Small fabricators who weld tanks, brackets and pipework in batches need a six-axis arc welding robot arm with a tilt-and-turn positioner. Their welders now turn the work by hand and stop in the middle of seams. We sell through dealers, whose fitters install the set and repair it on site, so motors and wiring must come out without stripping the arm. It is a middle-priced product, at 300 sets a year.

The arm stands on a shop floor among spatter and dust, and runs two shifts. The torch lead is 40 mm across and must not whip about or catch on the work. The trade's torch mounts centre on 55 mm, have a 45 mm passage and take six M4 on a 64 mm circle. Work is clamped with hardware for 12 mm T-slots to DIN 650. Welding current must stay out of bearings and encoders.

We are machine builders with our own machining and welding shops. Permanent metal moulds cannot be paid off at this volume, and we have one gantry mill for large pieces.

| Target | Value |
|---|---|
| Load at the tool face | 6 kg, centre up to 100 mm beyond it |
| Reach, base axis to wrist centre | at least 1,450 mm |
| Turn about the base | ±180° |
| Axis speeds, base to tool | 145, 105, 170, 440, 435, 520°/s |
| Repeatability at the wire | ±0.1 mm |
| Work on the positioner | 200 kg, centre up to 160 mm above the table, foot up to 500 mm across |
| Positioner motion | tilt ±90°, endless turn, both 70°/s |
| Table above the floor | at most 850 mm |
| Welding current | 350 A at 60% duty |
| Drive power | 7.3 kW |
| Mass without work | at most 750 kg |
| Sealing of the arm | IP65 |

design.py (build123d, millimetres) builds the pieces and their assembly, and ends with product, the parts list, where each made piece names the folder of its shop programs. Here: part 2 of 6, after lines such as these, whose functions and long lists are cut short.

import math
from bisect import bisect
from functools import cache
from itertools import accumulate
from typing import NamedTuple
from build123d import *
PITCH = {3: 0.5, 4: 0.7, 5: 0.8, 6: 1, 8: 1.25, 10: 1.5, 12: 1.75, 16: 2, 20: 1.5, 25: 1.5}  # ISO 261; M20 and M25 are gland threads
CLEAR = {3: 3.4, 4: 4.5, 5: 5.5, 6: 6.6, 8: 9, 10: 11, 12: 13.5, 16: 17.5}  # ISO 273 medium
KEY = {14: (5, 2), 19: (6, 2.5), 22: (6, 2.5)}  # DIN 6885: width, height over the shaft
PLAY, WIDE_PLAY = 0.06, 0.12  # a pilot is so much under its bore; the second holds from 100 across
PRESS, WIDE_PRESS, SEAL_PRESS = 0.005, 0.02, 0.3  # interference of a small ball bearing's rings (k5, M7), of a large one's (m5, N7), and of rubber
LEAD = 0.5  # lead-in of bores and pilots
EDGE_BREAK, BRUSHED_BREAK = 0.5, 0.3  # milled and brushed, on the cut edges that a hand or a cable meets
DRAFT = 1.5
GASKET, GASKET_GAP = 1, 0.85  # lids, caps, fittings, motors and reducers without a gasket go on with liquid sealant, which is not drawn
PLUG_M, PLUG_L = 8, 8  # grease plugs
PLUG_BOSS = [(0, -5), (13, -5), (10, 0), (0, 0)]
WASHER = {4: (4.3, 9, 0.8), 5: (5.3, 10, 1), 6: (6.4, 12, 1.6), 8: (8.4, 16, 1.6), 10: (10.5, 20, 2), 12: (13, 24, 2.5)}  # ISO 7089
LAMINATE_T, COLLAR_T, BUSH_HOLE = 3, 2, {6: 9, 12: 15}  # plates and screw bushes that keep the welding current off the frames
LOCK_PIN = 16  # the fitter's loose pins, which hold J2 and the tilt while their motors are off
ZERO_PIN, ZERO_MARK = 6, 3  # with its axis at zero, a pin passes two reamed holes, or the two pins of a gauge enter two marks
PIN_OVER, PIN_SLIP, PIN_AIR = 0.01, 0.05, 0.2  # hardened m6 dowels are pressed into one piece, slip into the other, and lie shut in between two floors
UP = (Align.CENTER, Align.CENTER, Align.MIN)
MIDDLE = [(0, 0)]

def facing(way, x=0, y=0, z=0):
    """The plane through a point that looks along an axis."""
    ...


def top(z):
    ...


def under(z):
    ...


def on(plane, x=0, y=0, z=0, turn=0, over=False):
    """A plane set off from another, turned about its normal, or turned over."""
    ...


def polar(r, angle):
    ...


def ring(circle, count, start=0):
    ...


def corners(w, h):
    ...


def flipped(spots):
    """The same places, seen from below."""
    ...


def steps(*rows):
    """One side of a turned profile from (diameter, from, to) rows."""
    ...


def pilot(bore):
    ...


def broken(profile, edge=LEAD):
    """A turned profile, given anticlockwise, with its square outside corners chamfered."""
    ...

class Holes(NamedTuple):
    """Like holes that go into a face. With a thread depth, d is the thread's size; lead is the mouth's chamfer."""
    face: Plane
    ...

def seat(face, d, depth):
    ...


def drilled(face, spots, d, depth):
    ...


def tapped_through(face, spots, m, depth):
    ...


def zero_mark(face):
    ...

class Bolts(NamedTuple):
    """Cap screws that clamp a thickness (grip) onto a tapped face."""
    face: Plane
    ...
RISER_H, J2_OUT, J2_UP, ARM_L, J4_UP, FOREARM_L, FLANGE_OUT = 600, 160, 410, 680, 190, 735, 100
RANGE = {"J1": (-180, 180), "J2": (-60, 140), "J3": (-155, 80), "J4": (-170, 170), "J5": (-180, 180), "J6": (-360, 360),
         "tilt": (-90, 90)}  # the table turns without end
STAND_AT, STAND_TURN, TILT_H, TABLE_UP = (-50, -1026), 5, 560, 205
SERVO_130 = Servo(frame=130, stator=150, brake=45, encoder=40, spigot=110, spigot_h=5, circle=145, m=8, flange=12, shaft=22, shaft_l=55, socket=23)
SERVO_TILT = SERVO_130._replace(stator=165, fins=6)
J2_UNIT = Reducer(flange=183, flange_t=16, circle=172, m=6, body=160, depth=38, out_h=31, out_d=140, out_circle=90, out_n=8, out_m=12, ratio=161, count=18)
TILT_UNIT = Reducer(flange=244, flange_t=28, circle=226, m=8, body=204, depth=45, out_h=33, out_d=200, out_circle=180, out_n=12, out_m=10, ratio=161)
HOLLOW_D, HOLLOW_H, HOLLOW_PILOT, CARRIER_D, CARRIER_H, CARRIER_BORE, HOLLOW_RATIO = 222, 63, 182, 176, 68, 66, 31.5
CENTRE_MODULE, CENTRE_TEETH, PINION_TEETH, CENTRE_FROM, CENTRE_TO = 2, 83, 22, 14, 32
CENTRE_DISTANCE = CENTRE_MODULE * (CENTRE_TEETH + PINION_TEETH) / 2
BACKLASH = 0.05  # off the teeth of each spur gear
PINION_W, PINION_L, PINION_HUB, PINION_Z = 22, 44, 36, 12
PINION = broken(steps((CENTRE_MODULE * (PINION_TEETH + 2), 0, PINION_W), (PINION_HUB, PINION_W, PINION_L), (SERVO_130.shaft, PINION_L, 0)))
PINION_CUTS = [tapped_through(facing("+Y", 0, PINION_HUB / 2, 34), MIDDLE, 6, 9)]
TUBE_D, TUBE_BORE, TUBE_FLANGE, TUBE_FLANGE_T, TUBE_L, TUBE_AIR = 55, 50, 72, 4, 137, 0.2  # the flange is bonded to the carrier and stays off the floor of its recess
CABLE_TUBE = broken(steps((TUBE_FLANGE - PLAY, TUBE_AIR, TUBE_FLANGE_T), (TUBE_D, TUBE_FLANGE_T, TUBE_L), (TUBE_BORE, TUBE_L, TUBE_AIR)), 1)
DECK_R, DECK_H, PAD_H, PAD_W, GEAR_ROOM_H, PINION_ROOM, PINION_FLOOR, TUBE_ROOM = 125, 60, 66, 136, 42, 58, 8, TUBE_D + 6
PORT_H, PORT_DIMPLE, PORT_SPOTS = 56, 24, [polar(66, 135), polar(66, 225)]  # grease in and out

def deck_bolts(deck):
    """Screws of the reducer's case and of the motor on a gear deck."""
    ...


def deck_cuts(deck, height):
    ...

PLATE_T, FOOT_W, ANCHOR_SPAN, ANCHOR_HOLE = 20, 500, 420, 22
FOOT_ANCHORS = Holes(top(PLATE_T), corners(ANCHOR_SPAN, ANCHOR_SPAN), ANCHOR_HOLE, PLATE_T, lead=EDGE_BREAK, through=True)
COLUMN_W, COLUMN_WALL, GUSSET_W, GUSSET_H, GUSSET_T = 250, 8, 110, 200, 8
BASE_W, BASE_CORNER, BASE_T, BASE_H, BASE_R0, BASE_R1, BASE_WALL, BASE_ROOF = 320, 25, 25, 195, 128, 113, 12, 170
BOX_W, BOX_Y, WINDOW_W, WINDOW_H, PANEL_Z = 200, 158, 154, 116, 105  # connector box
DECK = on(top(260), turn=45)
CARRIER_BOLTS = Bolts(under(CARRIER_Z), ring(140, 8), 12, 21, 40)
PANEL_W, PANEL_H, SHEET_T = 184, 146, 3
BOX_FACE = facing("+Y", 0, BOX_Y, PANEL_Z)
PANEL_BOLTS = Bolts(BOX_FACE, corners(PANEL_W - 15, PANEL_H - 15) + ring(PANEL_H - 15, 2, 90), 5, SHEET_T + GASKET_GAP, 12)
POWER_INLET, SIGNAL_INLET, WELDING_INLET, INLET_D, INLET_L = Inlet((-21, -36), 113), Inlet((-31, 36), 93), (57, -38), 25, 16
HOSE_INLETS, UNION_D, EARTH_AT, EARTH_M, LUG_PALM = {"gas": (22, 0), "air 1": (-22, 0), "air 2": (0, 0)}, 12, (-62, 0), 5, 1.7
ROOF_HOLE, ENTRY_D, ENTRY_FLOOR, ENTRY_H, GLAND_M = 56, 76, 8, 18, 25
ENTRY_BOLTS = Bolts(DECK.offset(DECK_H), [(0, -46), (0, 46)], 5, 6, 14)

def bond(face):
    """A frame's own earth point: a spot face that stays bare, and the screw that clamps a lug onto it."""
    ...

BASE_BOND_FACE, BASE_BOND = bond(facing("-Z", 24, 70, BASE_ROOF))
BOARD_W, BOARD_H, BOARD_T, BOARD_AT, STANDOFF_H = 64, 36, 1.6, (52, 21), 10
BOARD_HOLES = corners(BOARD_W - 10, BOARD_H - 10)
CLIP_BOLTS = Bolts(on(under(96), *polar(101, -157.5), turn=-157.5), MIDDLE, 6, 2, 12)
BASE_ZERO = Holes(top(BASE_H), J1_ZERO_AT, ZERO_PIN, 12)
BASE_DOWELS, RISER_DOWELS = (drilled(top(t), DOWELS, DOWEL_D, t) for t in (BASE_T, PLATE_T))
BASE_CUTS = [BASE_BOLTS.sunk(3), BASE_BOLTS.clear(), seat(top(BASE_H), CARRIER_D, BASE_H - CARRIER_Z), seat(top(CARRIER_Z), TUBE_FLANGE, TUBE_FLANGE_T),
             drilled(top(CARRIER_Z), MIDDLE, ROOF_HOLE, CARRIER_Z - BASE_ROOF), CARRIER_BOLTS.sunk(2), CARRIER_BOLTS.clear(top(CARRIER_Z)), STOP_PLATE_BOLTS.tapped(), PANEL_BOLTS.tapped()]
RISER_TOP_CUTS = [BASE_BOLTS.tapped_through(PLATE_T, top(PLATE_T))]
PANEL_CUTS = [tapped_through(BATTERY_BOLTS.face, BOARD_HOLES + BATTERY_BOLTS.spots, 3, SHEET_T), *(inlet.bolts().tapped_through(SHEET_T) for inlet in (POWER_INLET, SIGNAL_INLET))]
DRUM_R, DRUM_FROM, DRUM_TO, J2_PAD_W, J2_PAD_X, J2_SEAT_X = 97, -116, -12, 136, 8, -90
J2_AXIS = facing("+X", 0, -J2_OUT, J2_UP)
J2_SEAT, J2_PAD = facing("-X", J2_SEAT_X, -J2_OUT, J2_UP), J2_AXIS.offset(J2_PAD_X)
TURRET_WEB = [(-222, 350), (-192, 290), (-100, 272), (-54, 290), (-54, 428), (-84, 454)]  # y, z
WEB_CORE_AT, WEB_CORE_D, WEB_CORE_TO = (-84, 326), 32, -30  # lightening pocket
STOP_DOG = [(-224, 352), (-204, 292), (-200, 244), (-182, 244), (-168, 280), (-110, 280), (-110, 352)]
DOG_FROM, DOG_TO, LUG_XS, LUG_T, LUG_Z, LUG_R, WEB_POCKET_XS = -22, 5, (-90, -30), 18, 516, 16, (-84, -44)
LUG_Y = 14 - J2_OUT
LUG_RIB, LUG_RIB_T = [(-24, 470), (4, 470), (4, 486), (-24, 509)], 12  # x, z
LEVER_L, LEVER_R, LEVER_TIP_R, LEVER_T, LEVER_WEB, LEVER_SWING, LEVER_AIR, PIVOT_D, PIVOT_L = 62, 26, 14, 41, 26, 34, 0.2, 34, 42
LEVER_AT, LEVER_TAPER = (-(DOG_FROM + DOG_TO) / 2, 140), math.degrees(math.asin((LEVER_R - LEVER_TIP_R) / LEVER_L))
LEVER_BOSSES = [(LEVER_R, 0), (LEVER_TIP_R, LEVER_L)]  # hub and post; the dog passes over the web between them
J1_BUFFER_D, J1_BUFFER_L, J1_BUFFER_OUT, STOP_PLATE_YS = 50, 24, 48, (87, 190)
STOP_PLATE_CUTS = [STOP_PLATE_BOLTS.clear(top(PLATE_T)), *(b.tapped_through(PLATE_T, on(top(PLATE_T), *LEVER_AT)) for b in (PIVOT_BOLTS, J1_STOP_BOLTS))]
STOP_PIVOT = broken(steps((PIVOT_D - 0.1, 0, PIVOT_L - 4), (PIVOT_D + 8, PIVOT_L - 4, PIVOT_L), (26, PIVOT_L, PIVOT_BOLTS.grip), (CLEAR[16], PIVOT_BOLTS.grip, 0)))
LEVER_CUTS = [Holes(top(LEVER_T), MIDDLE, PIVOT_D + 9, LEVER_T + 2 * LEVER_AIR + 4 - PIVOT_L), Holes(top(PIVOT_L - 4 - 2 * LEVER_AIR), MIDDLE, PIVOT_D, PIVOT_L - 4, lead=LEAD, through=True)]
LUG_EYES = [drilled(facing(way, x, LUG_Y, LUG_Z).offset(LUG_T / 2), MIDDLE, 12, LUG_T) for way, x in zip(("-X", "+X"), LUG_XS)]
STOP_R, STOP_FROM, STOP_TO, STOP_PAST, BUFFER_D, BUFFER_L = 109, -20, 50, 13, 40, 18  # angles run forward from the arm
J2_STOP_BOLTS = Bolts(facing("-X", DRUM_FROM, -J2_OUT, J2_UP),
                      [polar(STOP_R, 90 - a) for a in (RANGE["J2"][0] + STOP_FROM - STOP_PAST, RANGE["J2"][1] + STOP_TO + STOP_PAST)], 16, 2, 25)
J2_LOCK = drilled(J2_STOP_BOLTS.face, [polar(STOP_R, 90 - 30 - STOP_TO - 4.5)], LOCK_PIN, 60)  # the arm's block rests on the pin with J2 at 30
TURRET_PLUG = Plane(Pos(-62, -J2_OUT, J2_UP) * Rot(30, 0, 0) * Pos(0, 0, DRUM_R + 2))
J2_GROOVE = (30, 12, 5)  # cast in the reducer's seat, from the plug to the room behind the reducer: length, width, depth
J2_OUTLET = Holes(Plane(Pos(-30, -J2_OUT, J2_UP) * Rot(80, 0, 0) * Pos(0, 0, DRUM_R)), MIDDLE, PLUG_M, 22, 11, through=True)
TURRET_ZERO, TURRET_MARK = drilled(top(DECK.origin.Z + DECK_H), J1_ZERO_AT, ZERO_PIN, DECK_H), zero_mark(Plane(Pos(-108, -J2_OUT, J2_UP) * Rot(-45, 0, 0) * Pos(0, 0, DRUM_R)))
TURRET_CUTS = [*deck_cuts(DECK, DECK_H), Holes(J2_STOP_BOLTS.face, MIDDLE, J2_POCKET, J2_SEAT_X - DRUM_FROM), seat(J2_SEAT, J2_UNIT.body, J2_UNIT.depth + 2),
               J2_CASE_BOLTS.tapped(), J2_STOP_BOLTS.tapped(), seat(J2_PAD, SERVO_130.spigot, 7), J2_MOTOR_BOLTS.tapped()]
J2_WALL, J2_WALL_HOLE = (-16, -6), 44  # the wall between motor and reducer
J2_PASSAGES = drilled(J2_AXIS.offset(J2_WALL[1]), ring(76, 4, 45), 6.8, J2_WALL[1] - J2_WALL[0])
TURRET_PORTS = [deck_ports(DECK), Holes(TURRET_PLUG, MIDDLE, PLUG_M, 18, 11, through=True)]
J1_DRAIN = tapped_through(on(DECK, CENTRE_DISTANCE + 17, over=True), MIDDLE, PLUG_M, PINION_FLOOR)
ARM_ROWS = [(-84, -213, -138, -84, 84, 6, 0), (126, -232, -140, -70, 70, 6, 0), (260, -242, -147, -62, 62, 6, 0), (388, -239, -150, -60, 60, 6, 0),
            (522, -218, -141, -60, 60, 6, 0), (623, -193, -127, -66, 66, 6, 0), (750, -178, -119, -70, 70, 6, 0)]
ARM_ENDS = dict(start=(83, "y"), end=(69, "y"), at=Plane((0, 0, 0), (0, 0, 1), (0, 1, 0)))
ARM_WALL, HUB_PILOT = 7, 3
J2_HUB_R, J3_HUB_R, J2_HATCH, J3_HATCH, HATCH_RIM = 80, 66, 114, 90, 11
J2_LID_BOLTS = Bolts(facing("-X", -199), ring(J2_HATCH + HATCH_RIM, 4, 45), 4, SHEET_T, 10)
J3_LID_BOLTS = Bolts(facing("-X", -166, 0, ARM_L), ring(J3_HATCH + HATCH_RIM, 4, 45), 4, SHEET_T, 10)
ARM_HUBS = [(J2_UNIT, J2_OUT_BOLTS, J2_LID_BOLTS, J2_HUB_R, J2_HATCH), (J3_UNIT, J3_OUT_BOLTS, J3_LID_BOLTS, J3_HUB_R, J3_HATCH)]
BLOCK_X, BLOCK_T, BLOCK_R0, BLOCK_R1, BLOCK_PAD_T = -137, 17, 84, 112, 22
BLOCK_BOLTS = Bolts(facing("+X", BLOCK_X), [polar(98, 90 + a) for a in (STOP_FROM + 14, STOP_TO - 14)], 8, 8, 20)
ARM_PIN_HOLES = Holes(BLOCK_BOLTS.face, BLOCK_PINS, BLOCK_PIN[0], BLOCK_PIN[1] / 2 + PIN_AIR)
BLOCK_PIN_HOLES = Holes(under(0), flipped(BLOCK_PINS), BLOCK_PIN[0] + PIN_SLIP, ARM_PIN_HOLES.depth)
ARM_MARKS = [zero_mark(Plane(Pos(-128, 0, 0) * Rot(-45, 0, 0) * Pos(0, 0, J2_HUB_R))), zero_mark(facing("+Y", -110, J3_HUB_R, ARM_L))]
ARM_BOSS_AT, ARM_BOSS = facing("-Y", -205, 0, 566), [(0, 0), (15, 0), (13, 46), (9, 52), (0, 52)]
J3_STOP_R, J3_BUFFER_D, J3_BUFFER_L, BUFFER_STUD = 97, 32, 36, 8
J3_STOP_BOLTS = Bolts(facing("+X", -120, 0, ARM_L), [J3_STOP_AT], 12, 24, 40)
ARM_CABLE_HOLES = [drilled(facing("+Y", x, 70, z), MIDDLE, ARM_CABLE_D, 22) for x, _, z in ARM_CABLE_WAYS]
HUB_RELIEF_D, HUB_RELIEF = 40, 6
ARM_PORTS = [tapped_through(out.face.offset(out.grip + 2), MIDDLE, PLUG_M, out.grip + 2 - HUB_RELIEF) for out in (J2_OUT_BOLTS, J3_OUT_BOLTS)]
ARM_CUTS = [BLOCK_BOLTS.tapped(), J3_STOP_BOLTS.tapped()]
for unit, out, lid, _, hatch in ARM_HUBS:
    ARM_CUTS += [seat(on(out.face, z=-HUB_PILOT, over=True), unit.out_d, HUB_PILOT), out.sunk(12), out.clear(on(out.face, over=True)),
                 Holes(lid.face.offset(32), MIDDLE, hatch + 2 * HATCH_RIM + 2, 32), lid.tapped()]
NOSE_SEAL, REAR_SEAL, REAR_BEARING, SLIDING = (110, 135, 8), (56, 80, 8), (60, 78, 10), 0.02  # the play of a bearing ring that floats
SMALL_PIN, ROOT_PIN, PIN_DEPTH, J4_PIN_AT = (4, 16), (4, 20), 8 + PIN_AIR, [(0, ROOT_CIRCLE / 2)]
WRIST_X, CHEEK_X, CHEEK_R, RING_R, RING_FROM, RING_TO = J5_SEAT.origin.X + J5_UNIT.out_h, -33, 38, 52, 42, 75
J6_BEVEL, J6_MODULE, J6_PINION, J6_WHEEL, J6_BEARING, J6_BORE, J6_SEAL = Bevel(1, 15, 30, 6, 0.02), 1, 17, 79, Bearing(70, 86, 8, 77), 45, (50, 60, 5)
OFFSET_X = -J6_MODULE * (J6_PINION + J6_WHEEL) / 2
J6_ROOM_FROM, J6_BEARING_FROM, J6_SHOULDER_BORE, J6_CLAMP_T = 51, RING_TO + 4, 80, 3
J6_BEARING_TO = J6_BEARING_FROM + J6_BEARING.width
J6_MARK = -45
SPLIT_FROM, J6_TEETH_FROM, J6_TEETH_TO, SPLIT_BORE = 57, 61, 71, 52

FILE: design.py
PINION_PIN, WHEEL_PIN = (2, 10, 21), (2.5, 16, 16.5)  # spring pins ISO 8752 of the J6 bevel pair: diameter, length, distance from the apex
J6_INPUT_PIN_HOLE = drilled(facing("+X", 3, 0, PINION_PIN[2] - OFFSET_X), MIDDLE, PINION_PIN[0], 6)
J6_PINION_PIN_HOLE = drilled(facing("+X", 4, 0, WHEEL_PIN[2]), MIDDLE, WHEEL_PIN[0], 8)
J6_SHOULDER, J6_HUB_TO, FLANGE_FOOT = 74, J6_BEARING_FROM + 4.5, J6_BEARING_TO - 3  # gear and tool flange clamp the inner ring between them
J6_GEAR = broken(steps((J6_SEAL[0], RING_FROM, J6_ROOM_FROM), (SPLIT_BORE - PLAY, J6_ROOM_FROM, J6_TEETH_FROM), (J6_MODULE * (J6_WHEEL + 2), J6_TEETH_FROM, J6_TEETH_TO),
                       (J6_SHOULDER, J6_TEETH_TO, J6_BEARING_FROM), (J6_BEARING.bore - SLIDING, J6_BEARING_FROM, J6_HUB_TO), (J6_BORE, J6_HUB_TO, RING_FROM)), 0.4)
FLANGE_FROM = J6_BEARING_TO + J6_CLAMP_T
# The hollow tool flange of 6 kg welding arms: locating diameters 55 and 45, six M4, one pin hole 4 H7
TOOL_FLANGE = broken(steps((J6_BEARING.bore - SLIDING, FLANGE_FOOT, J6_BEARING_TO), (J6_SHOULDER, J6_BEARING_TO, FLANGE_FROM), (76, FLANGE_FROM, FLANGE_OUT), (55 - PLAY, FLANGE_OUT, FLANGE_OUT + 3),
                           (J6_BORE, FLANGE_OUT + 3, FLANGE_FOOT)), 0.4)
FLANGE_BOLTS = Bolts(top(J6_HUB_TO), ring(62, 6, 30), 3, 12, 20)
# The first screw's tap hole runs on through both halves, and lines up only when they are wound: a 2.4 pin in it holds the wind until the gear is in mesh
WIND_HOLE, SPLIT_WIND_HOLE = (drilled(top(start), FLANGE_BOLTS.spots[:1], 2.5, start - end) for start, end in ((J6_HUB_TO, J6_TEETH_FROM), (J6_TEETH_FROM, SPLIT_FROM)))
DISC_BOLTS = Bolts(top(FLANGE_OUT), ring(64, 6), 4, 12, 20)
J6_GEAR_CUTS = [FLANGE_BOLTS.tapped()]
FLANGE_CUTS = [FLANGE_BOLTS.sunk(FLANGE_OUT - J6_HUB_TO - FLANGE_BOLTS.grip), FLANGE_BOLTS.clear(), DISC_BOLTS.tapped()]
FLANGE_PIN = Holes(top(FLANGE_OUT), [polar(32, 73)], SMALL_PIN[0], PIN_DEPTH - 1)
FLANGE_MARK = zero_mark(Plane(Rot(0, 0, J6_MARK) * facing("+X", 38, 0, FLANGE_OUT - 5).location))

# ---------------------------------------------------------------- Torch, measured from the wrist centre
DISC_D, DISC_TO, SENSOR_D, BOOT_WALL, BOOT_R, BOOT_TO, SENSOR_RING_TO, SENSOR_TO, NUT_TO = 96, 122, 88, 2, 51, 166, 184, 229, 251
NECK_D, NECK_STRAIGHT, NECK_BEND_R, NECK_BEND, NECK_END, NOZZLE_D, NOZZLE_L, STICKOUT = 17, 278, 80, 45, 34, 21, 66, 10
SENSOR_PILOT = 50
INSULATING_DISC = broken(steps((DISC_D, FLANGE_OUT, DISC_TO), (SENSOR_PILOT, DISC_TO, DISC_TO - 4), (J6_BORE, DISC_TO - 4, FLANGE_OUT + 4), (55, FLANGE_OUT + 4, FLANGE_OUT)))
# The screws hold the sensor's base alone, and go in through plugged holes in its carrier, which is free to tip 10 degrees against its spring
SENSOR_BOLTS = Bolts(top(DISC_TO), ring(76, 4, 15), 5, 10, 20)
SENSOR_FLANGE_TO, SENSOR_SEAT, SENSOR_BASE_TO, CARRIER_FROM = DISC_TO + SENSOR_BOLTS.grip, 138, 155, 161
SENSOR_ACCESS = drilled(top(SENSOR_RING_TO - 1), SENSOR_BOLTS.spots, 9, SENSOR_RING_TO - CARRIER_FROM)
BUSH_D, BUSH_FLANGE, BUSH_SEAT = 8, 12, FLANGE_OUT + 10  # the sensor's screws draw on flanged steel bushes, which stay 8 off the tool flange
BUSH_L = DISC_TO - BUSH_SEAT - 0.5
DISC_PINS = [Holes(under(FLANGE_OUT), flipped(FLANGE_PIN.spots), SMALL_PIN[0], PIN_DEPTH + 1), Holes(top(DISC_TO), [polar(38, 150)], SMALL_PIN[0], PIN_DEPTH)]
DISC_CUTS = [DISC_BOLTS.sunk(10), DISC_BOLTS.clear(), drilled(top(DISC_TO), SENSOR_BOLTS.spots, BUSH_D, DISC_TO - BUSH_SEAT),
             Holes(under(FLANGE_OUT), flipped(SENSOR_BOLTS.spots), BUSH_FLANGE + 0.5, BUSH_SEAT - FLANGE_OUT)]
NOZZLE = Plane(Pos(NECK_BEND_R, 0, NECK_STRAIGHT) * Rot(0, NECK_BEND, 0) * Pos(-NECK_BEND_R, 0, NECK_END))

# ---------------------------------------------------------------- Positioner, measured from the middle of the tilt axis
PEDESTAL_IN, PEDESTAL_OUT, BACK_T, WALL_T, HEAD_R, CHEEK_HEAD_R, THROAT_Y, SOLE_Y = 282, 434, 12, 8, 152, 158, 112, 190
SOLE_Z = PLATE_T - TILT_H
THROAT_Z = -math.sqrt(HEAD_R ** 2 - THROAT_Y ** 2)
PEDESTAL_GAP = PEDESTAL_OUT - PEDESTAL_IN - PLATE_T - BACK_T
WALL_LEAN = math.degrees(math.atan2(SOLE_Y - THROAT_Y, THROAT_Z - SOLE_Z))
WALL_L = math.hypot(SOLE_Y - THROAT_Y, THROAT_Z - SOLE_Z)
WALL_BEVEL = math.degrees(math.asin(THROAT_Y / HEAD_R)) - WALL_LEAN
SOLE_W, SOLE_L, TIE_W, TIE_H, TIE_Z = 200, 540, 250, 100, 90 - TILT_H
SOLE_ANCHORS = FOOT_ANCHORS._replace(spots=corners(SOLE_W - 70, SOLE_L - 70))
TIE_OPENING = ([(0, TIE_Z)], 50)  # leads cables through the tie beam
TRUNNION_D, TRUNNION_T, TRUNNION_BORE, CHEEK_FACING = 230, 18, 32, 2
DRIVE_FACE, IDLE_FACE = facing("-X", PEDESTAL_IN), facing("+X", -PEDESTAL_IN)
TILT_SEAT = DRIVE_FACE.offset(-CHEEK_FACING)
TRUNNION_X = TILT_SEAT.origin.X - TILT_UNIT.out_h
SADDLE_X, SADDLE_W, SADDLE_H, SADDLE_T, SADDLE_Z, SADDLE_PILOT = TRUNNION_X - TRUNNION_T, 100, 90, 30, 22, 40
CRADLE_R, CRADLE_FROM, CRADLE_TO, RIM_BORE = 222, SADDLE_Z - SADDLE_H / 2, 170, 384
TILT_CASE_BOLTS = Bolts(TILT_SEAT, TILT_UNIT.spots(), TILT_UNIT.m, 19, 35)
TILT_MOTOR_X = PEDESTAL_OUT + 2
TILT_MOTOR_BOLTS = SERVO_TILT.bolts(facing("+X", TILT_MOTOR_X), 30)
TRUNNION_BOLTS = Bolts(facing("-X", TRUNNION_X), ring(TILT_UNIT.out_circle, TILT_UNIT.out_n), 10, 13, 30)
SADDLE_BOLTS = Bolts(facing("-X", SADDLE_X, 0, SADDLE_Z), corners(68, 50), 12, SADDLE_T + WASHER[12][2], 50)
SADDLE_PIN, SADDLE_PINS = (12, 40), [(-36, 0), (36, 0)]  # on the drive side they carry the tilt's peak torque, 25 kN each
# An adapter, centred in the tilt reducer's back, carries the motor and the input's lip seal. It passes the pedestal's back with 2 to spare all round, filled with sealant.
# A plug closes the reducer's middle; two ports in its output take the grease
TILT_RIM, TILT_SEAL, TILT_PLUG, ADAPTER_D = 4, (35, 52, 7), 16, 164
ADAPTER_L = TILT_MOTOR_X - TILT_SEAT.origin.X - TILT_UNIT.depth - TILT_RIM
ADAPTER_BOLTS = Bolts(under(-TILT_UNIT.depth - TILT_RIM), ring(TILT_UNIT.body - 10, 8), 4, 12, 20)
TILT_ADAPTER = broken(steps((TILT_UNIT.body - 20 - SLIDING, -4, 0), (TILT_UNIT.body - 1, 0, ADAPTER_BOLTS.grip), (ADAPTER_D, ADAPTER_BOLTS.grip, ADAPTER_L), (SERVO_TILT.spigot, ADAPTER_L, 8),
                            (TILT_SEAL[1], 8, 0.5), (44, 0.5, -4)))
ADAPTER_CUTS = [ADAPTER_BOLTS.clear(top(ADAPTER_BOLTS.grip)), TILT_MOTOR_BOLTS.tapped(top(ADAPTER_L))]
TILT_PORTS = tapped_through(top(TILT_UNIT.out_h), [polar(62, -125), polar(62, -55)], PLUG_M, TILT_UNIT.out_h + TILT_UNIT.depth)
# The idle trunnion's self-aligning bearing floats on a hollow journal, so that the reducer alone sets the cradle's place.
# The journal can shift 1.5 each way on its spot face: it is clocked onto the reducer's axis and tightened, and then its dowel holes and the tilt's zero and lock holes are reamed
IDLE_BEARING, IDLE_D, IDLE_L, JOURNAL_HOLE, JOURNAL_BORE = (50, 90, 23), 220, 25, 60, 36
JOURNAL_FLANGE, JOURNAL_FLANGE_T, JOURNAL_SHIFT, JOURNAL_PIN, JOURNAL_CIRCLE, SEAT_T = 104, 10, 1.5, (6, 24), 82, PLATE_T - CHEEK_FACING
IDLE_HOUSING = broken(steps((pilot(TILT_UNIT.out_d), 0, HUB_PILOT + 0.5), (IDLE_D, HUB_PILOT + 0.5, IDLE_L), (IDLE_BEARING[1] - WIDE_PRESS, IDLE_L, IDLE_L - IDLE_BEARING[2]), (80, IDLE_L - IDLE_BEARING[2], 0)))
IDLE_BOLTS = Bolts(facing("-X", -PEDESTAL_IN - SEAT_T), ring(JOURNAL_CIRCLE, 4, 45), 8, JOURNAL_FLANGE_T + WASHER[8][2], 25)
JOURNAL_L = PEDESTAL_IN + SEAT_T - TRUNNION_X - 2.5
IDLE_JOURNAL = broken(steps((IDLE_BEARING[0] - SLIDING, -JOURNAL_L, -SEAT_T), (JOURNAL_HOLE - 2 * JOURNAL_SHIFT, -SEAT_T, 0), (JOURNAL_FLANGE, 0, JOURNAL_FLANGE_T),
                            (JOURNAL_BORE, JOURNAL_FLANGE_T, -JOURNAL_L)), 1)
JOURNAL_CUTS = [drilled(top(JOURNAL_FLANGE_T), IDLE_BOLTS.spots, IDLE_BOLTS.m + 2 * JOURNAL_SHIFT, JOURNAL_FLANGE_T)]
JOURNAL_PINS, CHEEK_PINS = (drilled(face, ring(JOURNAL_CIRCLE, 2), JOURNAL_PIN[0], t) for face, t in ((top(JOURNAL_FLANGE_T), JOURNAL_FLANGE_T), (under(CHEEK_FACING), SEAT_T)))
TILT_ZERO_AT, TURN_ZERO_AT = [(0, 65)], [(0, 203)]
CHEEK_LOCKS, HOUSING_LOCKS = ring(130, 2, 15), ring(130, 12, 15)  # two opposite pins lock the tilt at every 30, and put no load on the bearing
IDLE_HOUSING_CUTS = [TRUNNION_BOLTS.tapped_through(IDLE_L, top(IDLE_L)), drilled(top(IDLE_L), TILT_ZERO_AT, ZERO_PIN, IDLE_L),
                     drilled(top(IDLE_L), HOUSING_LOCKS, LOCK_PIN, IDLE_L)]
# A dog under the faceplate meets a buffered block on the drive cheek, 3 past either end of the tilt
TILT_STOP, TILT_DOG_Z, TILT_DOG_W, TILT_BLOCK_T, TILT_BUFFER = RANGE["tilt"][1] + 3, 128, 24, 25, (24, 20)
TILT_DOG = [(CRADLE_R - 10, 50), (TRUNNION_X + 3, TILT_DOG_W / 2), (PEDESTAL_IN - 4, TILT_DOG_W / 2)]  # one side of it
TILT_BLOCKS = [on(face, turn=90 - TILT_STOP) for face in (top(0), on(top(TILT_BLOCK_T), over=True))]
TILT_BUFFER_THREAD = Holes(facing("+Y", TILT_DOG_Z + PLATE_T / 2, -TILT_DOG_W / 2 - TILT_BUFFER[1], TILT_BLOCK_T / 2), MIDDLE, BUFFER_STUD, 15, 12)
TILT_BLOCK_R, TILT_BLOCK_ANGLES = 141, (-25, -36)
TILT_BLOCK_CUTS = [drilled(top(TILT_BLOCK_T), [polar(TILT_BLOCK_R, a) for a in TILT_BLOCK_ANGLES], CLEAR[12], TILT_BLOCK_T), TILT_BUFFER_THREAD]
TILT_BLOCK_BOLTS = Bolts(DRIVE_FACE, [polar(TILT_BLOCK_R, 90 + side * (a - TILT_STOP)) for side in (1, -1) for a in TILT_BLOCK_ANGLES], 12, TILT_BLOCK_T, 40)
HATCH_ANGLE, HATCH_TURN, HATCH_Z, HATCH_H, HATCH_T = 80, -92, 46, 98, 1.5
HATCH_BOLTS = [Bolts(Plane(Rot(0, 0, HATCH_TURN + a) * facing("+X", CRADLE_R, 0, HATCH_Z).location), [(0, -40), (0, 40)], 4, HATCH_T, 8) for a in (-37, 37)]
TABLE_D, TABLE_T, TABLE_BORE, HUB_D, HUB_T = 600, 29, 60, 324, 22
SLOT_W, SLOT_FOOT, SLOT_FOOT_H, SLOT_DEPTH, SLOT_FROM, SLOTS = 12, 20, 8, 20, 100, 6  # T-slots DIN 650-12
HUB_Z = -TABLE_T - HUB_T
TURN_DECK = on(under(TABLE_UP + HUB_Z + HUB_PILOT - CARRIER_H), turn=-90)
FLOOR_Z = TURN_DECK.origin.Z - PAD_H
TURN_CASE_BOLTS, TURN_MOTOR_BOLTS = deck_bolts(TURN_DECK)
FLOOR_BOLTS = Bolts(TURN_DECK.offset(PAD_H), [polar(107, a) for a in (75, 135, 225, 285)], 10, BACK_T, 30)
PICKUP_D, PICKUP_L, PICKUP_FOOT, SPINDLE_D = 52, 212, 6, 16
PICKUP_BOLTS = Bolts(TURN_DECK.offset(PAD_H), [(0, -46), (0, 46)], 6, LAMINATE_T + PICKUP_FOOT + COLLAR_T + WASHER[6][2], 25)
CUP_D, CUP_H, HUB_WEB, SPINDLE_SEAT = 180, HUB_PILOT + LAMINATE_T, 7, 10  # a laminate cup lies between carrier and hub
TABLE_INSULATOR = broken(steps((pilot(CUP_D), 0, CUP_H), (TUBE_FLANGE, CUP_H, HUB_PILOT), (CARRIER_D, HUB_PILOT, 0)))
HUB_BOLTS = Bolts(top(HUB_Z + HUB_PILOT), CARRIER_BOLTS.spots, 12, LAMINATE_T + HUB_WEB + COLLAR_T + WASHER[12][2], 35)
TABLE_INSULATOR_CUTS = [HUB_BOLTS.clear(top(CUP_H), LAMINATE_T)]
TABLE_BOLTS = Bolts(top(-TABLE_T), ring(294, SLOTS, 20) + ring(294, SLOTS, 40), 12, 12, 30)
CLAMP_ANGLES, CLAMP_R, CLAMP_L, CLAMP_W, CLAMP_T, HEEL_R, HEEL_AF, WORK_FLANGE_T = (60, 180, 300), 146, 96, 44, 16, 178, 36, 20
CLAMP_BOLTS = Bolts(top(-6), [polar(CLAMP_R, a) for a in CLAMP_ANGLES], 10, 6 + WORK_FLANGE_T + CLAMP_T + 2, 55)
HEEL_BOLTS = Bolts(top(WORK_FLANGE_T), [polar(HEEL_R, a) for a in CLAMP_ANGLES], 6, CLAMP_T, 30)
DRIVE_CHEEK_CUTS = [Holes(top(PLATE_T), MIDDLE, TILT_UNIT.flange + 4, CHEEK_FACING), Holes(top(SEAT_T), MIDDLE, TILT_UNIT.body, SEAT_T, lead=LEAD, through=True),
                    TILT_CASE_BOLTS.tapped_through(SEAT_T, top(SEAT_T)), TILT_BLOCK_BOLTS.tapped_through(PLATE_T, top(PLATE_T))]
STAND_BOND_FACE, STAND_BOND = bond(facing("-Z", 50, TIE_Z + 50))
IDLE_CHEEK_CUTS = [Holes(under(0), MIDDLE, JOURNAL_FLANGE + 3 * JOURNAL_SHIFT, CHEEK_FACING), STAND_BOND_FACE, STAND_BOND.tapped(), IDLE_BOLTS.tapped_through(SEAT_T, under(CHEEK_FACING)),
                   tapped_through(top(PLATE_T), [polar(128, 140)], 12, PLATE_T), drilled(top(PLATE_T), TILT_ZERO_AT, ZERO_PIN, PLATE_T), CHEEK_PINS,
                   drilled(top(PLATE_T), CHEEK_LOCKS, LOCK_PIN, PLATE_T)]
# The idle pedestal's back has a hatch on the axis, and below it a plate with the sockets for the two motors and for the welding return, and with the encoders' cells
STAND_HATCH, STAND_WINDOW_Z, PEDESTAL_X = 160, TIE_Z - POWER_INLET.spot[1], PEDESTAL_IN + PLATE_T + PEDESTAL_GAP / 2
SOCKET_PLATE_BOLTS = PANEL_BOLTS._replace(face=facing("-X", -PEDESTAL_OUT, 0, STAND_WINDOW_Z))
STAND_LID_BOLTS = Bolts(facing("-X", -PEDESTAL_OUT), ring(STAND_HATCH + HATCH_RIM, 6), 4, SHEET_T, 10)
IDLE_BACK_CUTS = [SOCKET_PLATE_BOLTS.tapped_through(BACK_T, facing("+Z", 0, STAND_WINDOW_Z, BACK_T)), STAND_LID_BOLTS.tapped_through(BACK_T, top(BACK_T))]
AIR_BOLTS = Bolts(facing("+X", PEDESTAL_OUT), [(-118, -250), (-62, -250)], 5, 4, 12)
DRIVE_BACK_CUTS = [AIR_BOLTS.tapped_through(BACK_T, top(BACK_T)), tapped_through(top(BACK_T), [(0, TIE_Z)], GLAND_M, BACK_T)]
TRUNNION = broken(steps((TRUNNION_D, -HUB_PILOT, TRUNNION_T), (SADDLE_PILOT, TRUNNION_T, TRUNNION_T - 4), (TRUNNION_BORE, TRUNNION_T - 4, 0), (TILT_UNIT.out_d, 0, -HUB_PILOT)))
TRUNNION_CUTS = [TRUNNION_BOLTS.sunk(TRUNNION_T - TRUNNION_BOLTS.grip, top(TRUNNION_T)), TRUNNION_BOLTS.clear(top(TRUNNION_BOLTS.grip)),
                 SADDLE_BOLTS.tapped_through(TRUNNION_T, facing("+Z", 0, SADDLE_Z, TRUNNION_T)), drilled(top(TRUNNION_T), TILT_PORTS.spots, 14, TRUNNION_T)]
TRUNNION_PINS = drilled(facing("+Z", 0, SADDLE_Z, TRUNNION_T), SADDLE_PINS, SADDLE_PIN[0], TRUNNION_T)
SADDLE_PIN_HOLES = Holes(under(0), SADDLE_PINS, SADDLE_PIN[0] + PIN_SLIP, SADDLE_PIN[1] - TRUNNION_T + 2 * PIN_AIR)
SADDLE_CUTS = [SADDLE_BOLTS.clear(top(SADDLE_T), SADDLE_T), drilled(top(SADDLE_T), [(0, -SADDLE_Z)], TRUNNION_BORE, SADDLE_T + HUB_PILOT)]
HEAD_CUTS = [drilled(facing("-Y", 0, -HEAD_R, PEDESTAL_GAP / 2), MIDDLE, TRUNNION_BORE, WALL_T + 2),
             tapped_through(Plane(Rot(0, 0, 103) * facing("+X", HEAD_R, 0, 85).location), MIDDLE, 6, WALL_T + 0.5)]
SHELL_CUTS = [b.tapped_through(WALL_T + 0.5) for b in HATCH_BOLTS]
GEAR_HOUSING_CUTS = [*deck_cuts(top(0), PAD_H), FLOOR_BOLTS.tapped(top(PAD_H)), PICKUP_BOLTS.tapped(top(PAD_H))]
HUB_CUTS = [seat(under(0), CUP_D, CUP_H), Holes(under(CUP_H), MIDDLE, TUBE_FLANGE + 8, SPINDLE_SEAT - CUP_H), Holes(top(HUB_T), HUB_BOLTS.spots, 30, HUB_T - CUP_H - HUB_WEB),
            drilled(top(CUP_H + HUB_WEB), HUB_BOLTS.spots, BUSH_HOLE[12], HUB_WEB), TABLE_BOLTS.tapped_through(HUB_T, top(HUB_T)),
            tapped_through(top(HUB_T + 3), MIDDLE, SPINDLE_D, HUB_T + 3 - SPINDLE_SEAT)]
TABLE_CUTS = [Holes(top(0), MIDDLE, TABLE_BORE, TABLE_T, lead=LEAD, through=True), Holes(top(0), TABLE_BOLTS.spots, 22, TABLE_T - TABLE_BOLTS.grip, lead=EDGE_BREAK), TABLE_BOLTS.clear(),
              Holes(top(0), ring(456, SLOTS, 30) + ring(346, 2, 90), 8, 19, 16, EDGE_BREAK), Holes(under(-TABLE_T), HUB_BOLTS.spots, 26, 11)]
TABLE_ZERO, RIM_ZERO = drilled(top(0), TURN_ZERO_AT, ZERO_PIN, TABLE_T), drilled(top(WALL_T), TURN_ZERO_AT, ZERO_PIN, WALL_T)
BLOCK_CUTS = [BLOCK_BOLTS.sunk(BLOCK_T - BLOCK_BOLTS.grip, top(BLOCK_T)), BLOCK_BOLTS.clear(top(BLOCK_BOLTS.grip))]


# ---------------------------------------------------------------- Lofted bodies
def section(x, y0, y1, z0, z1, n, mid, slope, side):
    """The outline across X at x: y0 to y1 wide at height mid, z0 to z1 high. n: 2 an ellipse, 3 full, 6 nearly square; (above, below) if they differ. Both halves lean in from mid by slope, the draft."""
    y, half, edges = (y0 + y1) / 2, (y1 - y0) / 2, []
    for high, power in zip((z1 - mid, z0 - mid), n if isinstance(n, tuple) else (n, n)):
        if abs(high) < 1e-6:
            edges.append(Edge.make_line((x, y1, mid), (x, y0, mid)))
            continue
        lean = min(slope * abs(high), 0.6 * half)
        turns = [k * math.pi / 200 for k in range(201)]
        rise = [abs(math.sin(t)) ** (2 / power) if 0 < k < 200 else 0 for k, t in enumerate(turns)]
        fine = [Vector(x, y + (half - lean * r) * math.copysign(abs(math.cos(t)) ** (2 / power), math.cos(t)), mid + high * r) for t, r in zip(turns, rise)]
        run = [0, *accumulate((b - a).length for a, b in zip(fine, fine[1:]))]
        spots = [(bisect(run, s := run[-1] * k / 12) - 1, s) for k in range(1, 12)]
        points = [fine[0], *(fine[i] + (fine[i + 1] - fine[i]) * ((s - run[i]) / (run[i + 1] - run[i])) for i, s in spots), fine[-1]]
        ways = [Vector(0, -lean, way * high).normalized() * (run[-1] / 12) for way in (1, -1)]
        edges.append(Edge.make_spline(points, ways, parameters=list(range(13)), scale=False))
    return Wire([edges[side < 0], Edge.make_line((x, y0, mid), (x, y1, mid))] if side else edges)


def rounded(s, depth, how):
    """Rows that close the end s over depth: a "dome", a barrel about "y" or "z" (which narrows at its tip, for draft), or "flat" with an edge of that radius."""
    x, y0, y1, z0, z1, n, mid = s
    y, out = (y0 + y1) / 2, []
    for f in (0.12, 0.2, 0.3, 0.4, 0.5, 0.6, 0.7, 0.8, 0.87, 0.93, 0.97, 0.99, 1):
        fy, fz = {"dome": (f, f), "y": (1, f), "z": (f, 1 - (1 - f) ** 4 * 1.3), "flat": (1, 1)}[how]
        edge = abs(depth) * (1 - f) * (how == "flat")
        out.append((x + depth * (1 - math.sqrt(1 - f * f)), y + (y0 - y) * fy + edge, y + (y1 - y) * fy - edge, mid + (z0 - mid) * fz + edge, mid + (z1 - mid) * fz - edge, n, mid))
    return out


def even(rows):
    """Rows at even steps, on curves that pass through the given ones and never overshoot them: a loft through uneven sections bulges."""
    flat = [(*r[:5], *(r[5] if isinstance(r[5], tuple) else (r[5], r[5])), r[6]) for r in rows]
    steps = [math.hypot(b[0] - a[0], max(abs(v - u) for u, v in zip(a[1:5], b[1:5]))) for a, b in zip(flat, flat[1:])]
    rates = [[(v - u) / h for u, v in zip(a, b)] for a, b, h in zip(flat, flat[1:], steps)]
    slopes = [rates[0], *([2 * p * q / (p + q) if p * q > 0 else 0 for p, q in zip(a, b)] for a, b in zip(rates, rates[1:])), rates[-1]]
    out, count = [], min(max(round(sum(steps) / 15), 20), 40)
    for i in range(count):
        s, k = i * sum(steps) / (count - 1), 0
        while k < len(steps) - 1 and s > steps[k]:
            s, k = s - steps[k], k + 1
        t, h = s / steps[k], steps[k]
        r = [(1 + 2 * t) * (1 - t) ** 2 * a + t * (1 - t) ** 2 * h * p + t * t * (3 - 2 * t) * b + t * t * (t - 1) * h * q for a, b, p, q in zip(flat[k], flat[k + 1], slopes[k], slopes[k + 1])]
        out.append((*r[:5], (r[5], r[6]), r[7]))
    return out


def laid(rows, wall, start, end, past):
    rows = [(*r[:5], r[5] if len(r) > 5 else 2.5, r[6] if len(r) > 6 else (r[3] + r[4]) / 2) for r in rows]
    if wall:
        slope = lambda k, i: (rows[min(k + 1, len(rows) - 1)][i] - rows[max(k - 1, 0)][i]) / (rows[min(k + 1, len(rows) - 1)][0] - rows[max(k - 1, 0)][0])
        rows = [(r[0], *(r[i] + wall * math.hypot(1, slope(k, i)) * (1 if i % 2 else -1) for i in range(1, 5)), *r[5:]) for k, r in enumerate(rows)]
    for way, how in ((1, start), (-1, end)):
        first, rest = (rows[0], rows[1:]) if way > 0 else (rows[-1], rows[-2::-1])
        first = (first[0] + way * (wall if how else -past * bool(wall)), *first[1:])
        rows = ((rounded(first, way * max(how[0] - wall, 1), how[1]) if how else [first]) + rest)[::way]
    return even(rows)

def body(rows, wall=0.0, start=None, end=None, side=0, past=1.0, draft=1.5, at=Plane.XY):
    """A smooth solid along X through rows (x, y0, y1, z0, z1, n, mid); n and mid may be left off; mid = z0 (a flat bottom) is for solid bodies with square or dome ends only.
    start, end: (depth, "dome", "y", "z" or "flat") closes that end inside the first or last x, round or with an edge radius, and the next row lies further in than depth; None cuts it square and leaves it open.
    With wall: the room inside, which runs past an open end. side: 1 or -1 gives only what lies above or below mid; a room then reaches 1 past it, so that a half shell is the one less the other. at: where X, Y and Z lie."""
    rows = [(*r[:6], r[6] - side * bool(wall)) for r in laid(rows, wall, start, end, past)]
    near = [(rows[max(k - 1, 0)], rows[min(k + 1, len(rows) - 1)]) for k in range(len(rows))]
    steep = [min(math.hypot(1, max(abs(b[1] - a[1]), abs(b[2] - a[2])) / (b[0] - a[0])), 4) for a, b in near]
    return Solid.make_loft([at * section(*r, math.tan(math.radians(draft)) * s, side) for r, s in zip(rows, steep)])


# ---------------------------------------------------------------- Features; each works on the part that is being built
CUT, KEEP = Mode.SUBTRACT, Mode.INTERSECT


def outline(plane, points, radius=0):
    with BuildSketch(plane) as sketch:
        with BuildLine():
            Polyline(*points, close=True)
        make_face()
        if radius:
            fillet(sketch.vertices(), radius)
    return sketch.sketch


def pad(plane, w, h, radius=0, spots=MIDDLE):
    with BuildSketch(plane) as sketch:
        with Locations(*spots):
            RectangleRounded(w, h, radius) if radius else Rectangle(w, h)
    return sketch.sketch


def hexagon(plane, across):
    with BuildSketch(plane) as sketch:
        RegularPolygon(across / 2, 6, major_radius=False)
    return sketch.sketch


def sector(plane, r0, r1, start, end, radius):
    with BuildSketch(plane) as sketch:
        with BuildLine():
            inner, outer = (CenterArc((0, 0), r, start, end - start) for r in (r0, r1))
            Line(inner @ 0, outer @ 0)
            Line(inner @ 1, outer @ 1)
        make_face()
        fillet(sketch.vertices(), radius)
    return sketch.sketch


def prism(plane, points, length, radius=0, mode=Mode.ADD):
    extrude(outline(plane, points, radius), length, dir=plane.z_dir, mode=mode)


def turned(profile, plane=Plane.XY, mode=Mode.ADD):
    """A profile of (radius, height) points, revolved about the plane's normal."""
    revolve(outline(Plane(plane.origin, plane.x_dir, -plane.y_dir), profile), Axis(plane.origin, plane.z_dir), mode=mode)


def rod(plane, d, start, end, spots=MIDDLE, mode=Mode.ADD):
    with Locations(*[on(plane, x, y, min(start, end)) for x, y in spots]):
        Cylinder(d / 2, abs(end - start), align=UP, mode=mode)


def holes(*sets):
    """Bores and drills. Blind threads end in the tap drill's hole and its 140 degree point."""
    for h in sets:
        r, core = h.d / 2, (h.d - PITCH[h.d]) / 2 if h.thread else 0
        mouth = [(r + h.lead, 0), (r, -h.lead)] if h.lead else [(r, 0)]
        floor = [(r, -h.depth), (0, -h.depth)]
        if h.thread and h.thread < h.depth:
            floor = [(r, -h.thread), (core, -h.thread), (core, -h.depth), (0, -h.depth - core * math.tan(math.radians(20)))]
        with BuildPart() as tool:
            turned([(0, 0), *mouth, *floor])
        with Locations(*[on(h.face, x, y) for x, y in h.spots]):
            add(tool.part, mode=CUT)


def turning(profile, cuts=()):
    with BuildPart() as piece:
        turned(profile)
        holes(*cuts)
    return piece.part


def cut_plate(shape, thickness, *openings):
    """A plate as it is cut out, with its edges broken on both sides; a round opening is (spots, diameter)."""
    with BuildPart() as plate:
        extrude(shape, thickness, dir=(0, 0, 1))
        holes(*[drilled(top(thickness), spots, d, thickness) for spots, d in openings])
        chamfer(plate.faces().filter_by(Axis.Z).edges(), EDGE_BREAK)
    return plate.part


def keyway(shaft, start, end):
    width, height = KEY[shaft]
    reach = shaft / 2 + height + 0.3
    extrude(pad(top(start), reach, width, spots=[(reach / 2, 0)]), end - start, mode=CUT)


def half_gap(teeth, module, r):
    """Half the angle between two 20 degree involute teeth, at a radius."""
    base = teeth * module / 2 * math.cos(math.radians(20))
    involute = lambda a: math.tan(a) - a
    return (math.pi / 2 + BACKLASH / module) / teeth - involute(math.radians(20)) + involute(math.acos(min(base / r, 1)))


def spur_teeth(module, teeth, start, end, turn=0):
    """Cuts the gaps of a spur gear; a tooth stands on +x, or is turned so far from it."""
    root, base, tip = module * (teeth / 2 - 1.25), module * teeth / 2 * math.cos(math.radians(20)), module * (teeth / 2 + 1.15)
    low, pitch = max(root, base), 360 / teeth
    radii = [low + (tip - low) * (k / 4) ** 1.5 for k in range(5)]
    spot = lambda k, side, r: (*polar(r, turn + (k + 0.5) * pitch + side * math.degrees(half_gap(teeth, module, r))), start)
    edges = []
    for k in range(teeth):
        floor = dict.fromkeys([spot(k, -1, low), spot(k, -1, root), spot(k, 1, root), spot(k, 1, low)])
        edges += [Edge.make_spline([spot(k, side, r) for r in radii]) for side in (-1, 1)]
        edges += [*Wire.make_polygon(list(floor), close=False).edges(), Edge.make_line(spot(k, 1, tip), spot(k + 1, -1, tip))]
    extrude(Face(Wire.make_circle(tip + 1, top(start)), [Wire(edges)]), end - start, dir=(0, 0, 1), clean=False, mode=CUT)


def bevel_gear(pair, teeth, bore, hub, hub_from, hub_to):
    """A straight bevel gear with its apex at the origin, its hub toward +z and a tooth on +x."""
    m, mate = pair.module, pair.pinion + pair.wheel - teeth
    cone, slant = math.atan2(teeth, mate), m * math.hypot(teeth, mate) / 2
    along, out = Vector(math.sin(cone), 0, math.cos(cone)), Vector(math.cos(cone), 0, -math.sin(cone))
    toe = 1 - pair.width / slant
    rim = [((along * slant + out * h * m) * f) for h, f in ((-2, toe), (1, toe), (1, 1), (-2.5, 1))]
    inside = [(bore / 2, hub_from), (rim[0].X, hub_from)] if hub_from else [(bore / 2, rim[0].Z)]
    turned([*inside, *[(p.X, p.Z) for p in rim], (hub / 2, rim[-1].Z), (hub / 2, hub_to), (bore / 2, hub_to)])
    base = math.asin(math.sin(cone) * math.cos(math.radians(20)))
    involute = lambda a: math.acos(min(math.cos(a) / math.cos(base), 1)) / math.sin(base) - math.acos(min(math.tan(base) / math.tan(a), 1))  # on the sphere
    root, tip = (cone + math.atan(h * m / slant) for h in (-1.25, 1.2))
    low = max(root, base)

    def spot(a, side, size):
        turn = side * ((math.pi + pair.play / m) / (2 * teeth) + involute(a) - involute(cone))
        ray = Vector(math.sin(a) * math.cos(turn), math.sin(a) * math.sin(turn), math.cos(a))
        return ray * (size * slant / ray.dot(along))

    def gap(size):
        flanks = [Edge.make_spline([spot(low + (tip - low) * (k / 6) ** 1.5, side, size) for k in range(7)]) for side in (1, -1)]
        floor = [spot(a, side, size) for a, side in dict.fromkeys([(low, 1), (root, 1), (root, -1), (low, -1)])]
        return Wire([*flanks, *Wire.make_polygon(floor, close=False).edges(), Edge.make_line(flanks[0] @ 1, flanks[1] @ 1)])

    with PolarLocations(0, teeth, 180 / teeth):
        add(Solid.make_loft([gap(toe - 0.03), gap(1.03)], ruled=True), clean=False, mode=CUT)


def gear_deck(deck, height):
    """The round deck over a hollow reducer, with the pad of its motor."""
    turned([(0, 0), (DECK_R, 0), (DECK_R - 1.5, height - 3), (DECK_R - 4.5, height), (0, height)], deck)
    extrude(pad(on(deck, CENTRE_DISTANCE), PAD_W, PAD_W, 16), PAD_H, taper=DRAFT)
    for spot in PORT_SPOTS:
        turned([(0, PORT_H), (PORT_DIMPLE / 2 - 2, PORT_H), (PORT_DIMPLE / 2, PAD_H), (0, PAD_H)], on(deck, *spot), CUT)


def gear_room(deck, mode=CUT):
    turned([(0, 0), (HOLLOW_PILOT / 2 - 2, 0), (HOLLOW_PILOT / 2 - 3.2, GEAR_ROOM_H - 5), (HOLLOW_PILOT / 2 - 8, GEAR_ROOM_H), (0, GEAR_ROOM_H)], deck, mode)


# ---------------------------------------------------------------- Riser
def make_riser_foot():
    with BuildPart() as foot:
        add(cut_plate(pad(top(0), FOOT_W, FOOT_W, 30), PLATE_T, (MIDDLE, 200)))
        holes(FOOT_ANCHORS)
    return foot.part


def box_tube(w, h, wall, length):
    with BuildPart() as tube:
        extrude(pad(top(0), w, h, 2 * wall), length)
        extrude(pad(top(0), w - 2 * wall, h - 2 * wall, wall), length, mode=CUT)
    return tube.part


def make_riser_column():
    return box_tube(COLUMN_W, COLUMN_W, COLUMN_WALL, RISER_H - 2 * PLATE_T)


@cache
def make_riser_gusset():
    with BuildPart() as gusset:
        prism(top(0), [(14, 0), (GUSSET_W, 0), (GUSSET_W, 16), (16, GUSSET_H), (0, GUSSET_H), (0, 14)], GUSSET_T)
    return gusset.part


def make_riser_top():
    with BuildPart() as plate:
        add(cut_plate(pad(top(0), BASE_W, BASE_W, BASE_CORNER), PLATE_T, (MIDDLE, 30)))
        holes(*RISER_TOP_CUTS, RISER_DOWELS)
    return plate.part


# ---------------------------------------------------------------- Base
@cache
def base_skin():
    with BuildPart() as skin:
        extrude(pad(top(0), BASE_W, BASE_W, BASE_CORNER), BASE_T, taper=2)
        fillet(skin.edges().group_by(Axis.Z)[-1], 3)
        turned([(0, BASE_T), (BASE_R0, BASE_T), (BASE_R1, BASE_H - 4), (BASE_R1 - 3, BASE_H), (0, BASE_H)])
        fillet([e for e in skin.edges().filter_by(GeomType.CIRCLE) if abs(e.radius - BASE_R0) < 0.1], 10)
        with BuildPart() as box:
            prism(facing("+Y", y=60), [(-BOX_W / 2, 10), (BOX_W / 2, 10), (BOX_W / 2 - 4, BASE_H), (4 - BOX_W / 2, BASE_H)], BOX_Y - 60, 8)
        add(box.part)
    return skin.part


@cache
def base_room():
    with BuildPart() as room:
        turned([(0, 0), (BASE_R0 - BASE_WALL + 2, 0), (BASE_R1 - BASE_WALL + 3, BASE_ROOF - 12), (BASE_R1 - BASE_WALL - 9, BASE_ROOF), (0, BASE_ROOF)])
        extrude(pad(BOX_FACE, WINDOW_W, WINDOW_H, 12), 60 - BOX_Y)
        extrude(pad(on(BOX_FACE, 0, -10, -16), BOX_W - 2 * BASE_WALL - 6, WINDOW_H + 20, 12), 88 - BOX_Y)
        extrude(pad(CLIP_BOLTS.face, 24, 22, 6), CLIP_BOLTS.face.origin.Z - BASE_ROOF, mode=CUT)
    return room.part


def make_base():
    with BuildPart() as base:
        add(base_skin())
        add(base_room(), mode=CUT)
        holes(*BASE_CUTS, BASE_DOWELS, BASE_ZERO, CLIP_BOLTS.tapped(), BASE_BOND_FACE, BASE_BOND.tapped())
    return base.part


def make_j1_stop_plate():
    front, back = STOP_PLATE_YS
    with BuildPart() as plate:
        extrude(pad(top(0), BOX_W, back - front, 12, [(0, (front + back) / 2)]), PLATE_T)
        rod(top(0), HOLLOW_D + 6, 0, PLATE_T, mode=CUT)
        holes(*STOP_PLATE_CUTS)
    return plate.part


def make_j1_stop_lever():
    (x0, y0), (x1, y1) = polar(LEVER_R, LEVER_TAPER), polar(LEVER_TIP_R, LEVER_TAPER)
    with BuildPart() as lever:
        with BuildSketch():
            with BuildLine():
                hub, tip = ThreePointArc((x0, y0), (0, -LEVER_R), (-x0, y0)), ThreePointArc((x1, LEVER_L + y1), (0, LEVER_L + LEVER_TIP_R), (-x1, LEVER_L + y1))
                Line(hub @ 0, tip @ 0)
                Line(hub @ 1, tip @ 1)
            make_face()
        extrude(amount=LEVER_WEB, dir=(0, 0, 1))
        for r, y in LEVER_BOSSES:
            rod(top(0), 2 * r, LEVER_WEB, LEVER_T, [(0, y)])
        holes(*LEVER_CUTS)
    return lever.part


def make_j1_stop_pivot():
    return turning(STOP_PIVOT)


def panel(*cuts):
    with BuildPart() as plate:
        extrude(pad(top(0), PANEL_W, PANEL_H, 6), SHEET_T)
        for inlet in (POWER_INLET, SIGNAL_INLET):
            extrude(pad(top(0), *inlet.opening(), 2, [inlet.spot]), SHEET_T, mode=CUT)
        holes(PANEL_BOLTS.clear(top(SHEET_T)), *(drilled(top(SHEET_T), [spot], d, SHEET_T) for spot, d in ((WELDING_INLET, INLET_D + 0.4), (EARTH_AT, CLEAR[EARTH_M]), (BOARD_AT, 8))),
              *PANEL_CUTS, *cuts)
    return plate.part


def make_connector_plate():
    return panel(drilled(top(SHEET_T), [*HOSE_INLETS.values()], UNION_D + 0.4, SHEET_T))


@cache
def make_connector_gasket():
    with BuildPart() as gasket:
        extrude(pad(top(0), PANEL_W, PANEL_H, 6), GASKET)
        extrude(pad(top(0), WINDOW_W, WINDOW_H, 12), GASKET, mode=CUT)
        holes(PANEL_BOLTS.clear(top(GASKET)))
    return gasket.part


@cache
def make_battery_board():
    with BuildPart() as board:
        extrude(pad(top(0), BOARD_W, BOARD_H), BOARD_T)
        holes(drilled(top(BOARD_T), BOARD_HOLES, 3.2, BOARD_T))
    return board.part


@cache
def make_cable_tube():
    return turning(CABLE_TUBE)


@cache
def make_motor_pinion():
    with BuildPart() as pinion:
        turned(PINION)
        spur_teeth(CENTRE_MODULE, PINION_TEETH, 0, PINION_W)
        keyway(SERVO_130.shaft, 0, PINION_L)
        holes(*PINION_CUTS)
    return pinion.part


# ---------------------------------------------------------------- Turret
@cache
def turret_skin():
    with BuildPart() as skin:
        gear_deck(DECK, DECK_H)
        with BuildPart() as drum:
            rod(J2_AXIS, 2 * DRUM_R, DRUM_FROM, DRUM_TO)
            fillet(drum.edges().sort_by(Axis.X)[-1], 4)
        add(drum.part)
        prism(facing("+X", DRUM_FROM), TURRET_WEB, DRUM_TO - DRUM_FROM - 7, 10)
        extrude(pad(J2_PAD, J2_PAD_W, J2_PAD_W, 20), DRUM_TO - J2_PAD_X - 10)
        rod(J2_STOP_BOLTS.face, BUFFER_D - 4, -38, 0, J2_STOP_BOLTS.spots)
        rod(J2_LOCK.face, BUFFER_D - 4, -J2_LOCK.depth, 0, J2_LOCK.spots)
        prism(facing("+X", DOG_FROM), STOP_DOG, DOG_TO - DOG_FROM, 6)
        turned(PLUG_BOSS, TURRET_PLUG)
        for x in LUG_XS:  # lifting lugs
            prism(facing("+X", x - LUG_T / 2, LUG_Y, LUG_Z), [(-34, -30), (40, -30), (LUG_R, LUG_R), (-LUG_R, LUG_R)], LUG_T, 12)
        prism(facing("-Y", y=LUG_Y + LUG_RIB_T / 2), LUG_RIB, LUG_RIB_T)
        for x in WEB_POCKET_XS:
            extrude(pad(Plane(Pos(x, -212, 304) * Rot(-60, 0, 0)), 28, 24, 7), 24, taper=4, mode=CUT)
        rod(facing("+X"), WEB_CORE_D, DRUM_FROM, WEB_CORE_TO, [WEB_CORE_AT], CUT)
    return skin.part


@cache
def turret_room():
    with BuildPart() as room:
        turned([(0, DRUM_FROM), *steps((J2_UNIT.body - 6, DRUM_FROM, J2_WALL[0] - 6)), (J2_UNIT.body / 2 - 9, J2_WALL[0]),
                *steps((J2_WALL_HOLE, *J2_WALL), (SERVO_130.spigot - 6, J2_WALL[1], J2_PAD_X)), (0, J2_PAD_X)], J2_AXIS)
        length, width, depth = J2_GROOVE
        extrude(pad(on(TURRET_PLUG, (length - width) / 2, 0, J2_UNIT.body / 2 + depth - DRUM_R - 2), length, width, 5), -2 * depth)
    return room.part


def make_turret():
    with BuildPart() as turret:
        add(turret_skin())
        add(turret_room(), mode=CUT)
        gear_room(DECK)
        holes(*TURRET_CUTS, J2_PASSAGES, J2_LOCK, J1_DRAIN, *TURRET_PORTS, J2_OUTLET, *LUG_EYES, ENTRY_BOLTS.tapped(), TURRET_ZERO, TURRET_MARK)
    return turret.part


# ---------------------------------------------------------------- Lower arm
def block_pad(mode=Mode.ADD):
    extrude(sector(BLOCK_BOLTS.face, J2_HUB_R - 20, BLOCK_R1 - 2, 92 + STOP_FROM, 88 + STOP_TO, 6), BLOCK_PAD_T, dir=(-1, 0, 0), mode=mode)


@cache
def arm_skin():
    with BuildPart() as skin:
        add(body(ARM_ROWS, **ARM_ENDS))
        for _, out, _, radius, _ in ARM_HUBS:
            turned([(0, HUB_RELIEF), *steps((HUB_RELIEF_D, HUB_RELIEF, -HUB_PILOT), (2 * radius, -HUB_PILOT, 20)), (radius - 8, 36), (0, 36)], out.face)
        block_pad()
        turned(ARM_BOSS, ARM_BOSS_AT)
        prism(J3_STOP_BOLTS.face.offset(-28), [(Rot(0, 0, 220) * Pos(r, s)).position for r, s in ((50, -18), (114, -18), (114, 18), (50, 18))], 28, 16)
    return skin.part


@cache
def arm_room():
    with BuildPart() as room:
        add(body(ARM_ROWS, ARM_WALL, **ARM_ENDS))
        block_pad(CUT)
        for _, out, lid, radius, hatch in ARM_HUBS:
            rod(out.face, 2 * radius + 12, 0, out.grip + 2, mode=CUT)
            rod(lid.face, 2 * radius + 12, -13, 40, mode=CUT)
            rod(out.face, hatch, out.grip + 2, 110)
        for h in ARM_CABLE_HOLES:
            rod(h.face, h.d, -h.depth, 0)
    return room.part


def make_lower_arm():
    with BuildPart() as arm:
        add(arm_skin())
        add(arm_room(), mode=CUT)
        holes(*ARM_CUTS, *ARM_PORTS, ARM_PIN_HOLES, *ARM_MARKS)
    return arm.part


def round_lid(hatch, bolts):
    with BuildPart() as lid:
        Cylinder(hatch / 2 + HATCH_RIM, SHEET_T, align=UP)
        holes(bolts.clear(top(SHEET_T)))
    return lid.part


def make_j2_hub_lid():
    return round_lid(J2_HATCH, J2_LID_BOLTS)


def make_j3_hub_lid():
    return round_lid(J3_HATCH, J3_LID_BOLTS)


def make_j2_stop_block():
    with BuildPart() as block:
        extrude(sector(top(0), BLOCK_R0, BLOCK_R1, 90 + STOP_FROM, 90 + STOP_TO, 2), BLOCK_T, dir=(0, 0, 1))
        holes(*BLOCK_CUTS, BLOCK_PIN_HOLES)
    return block.part
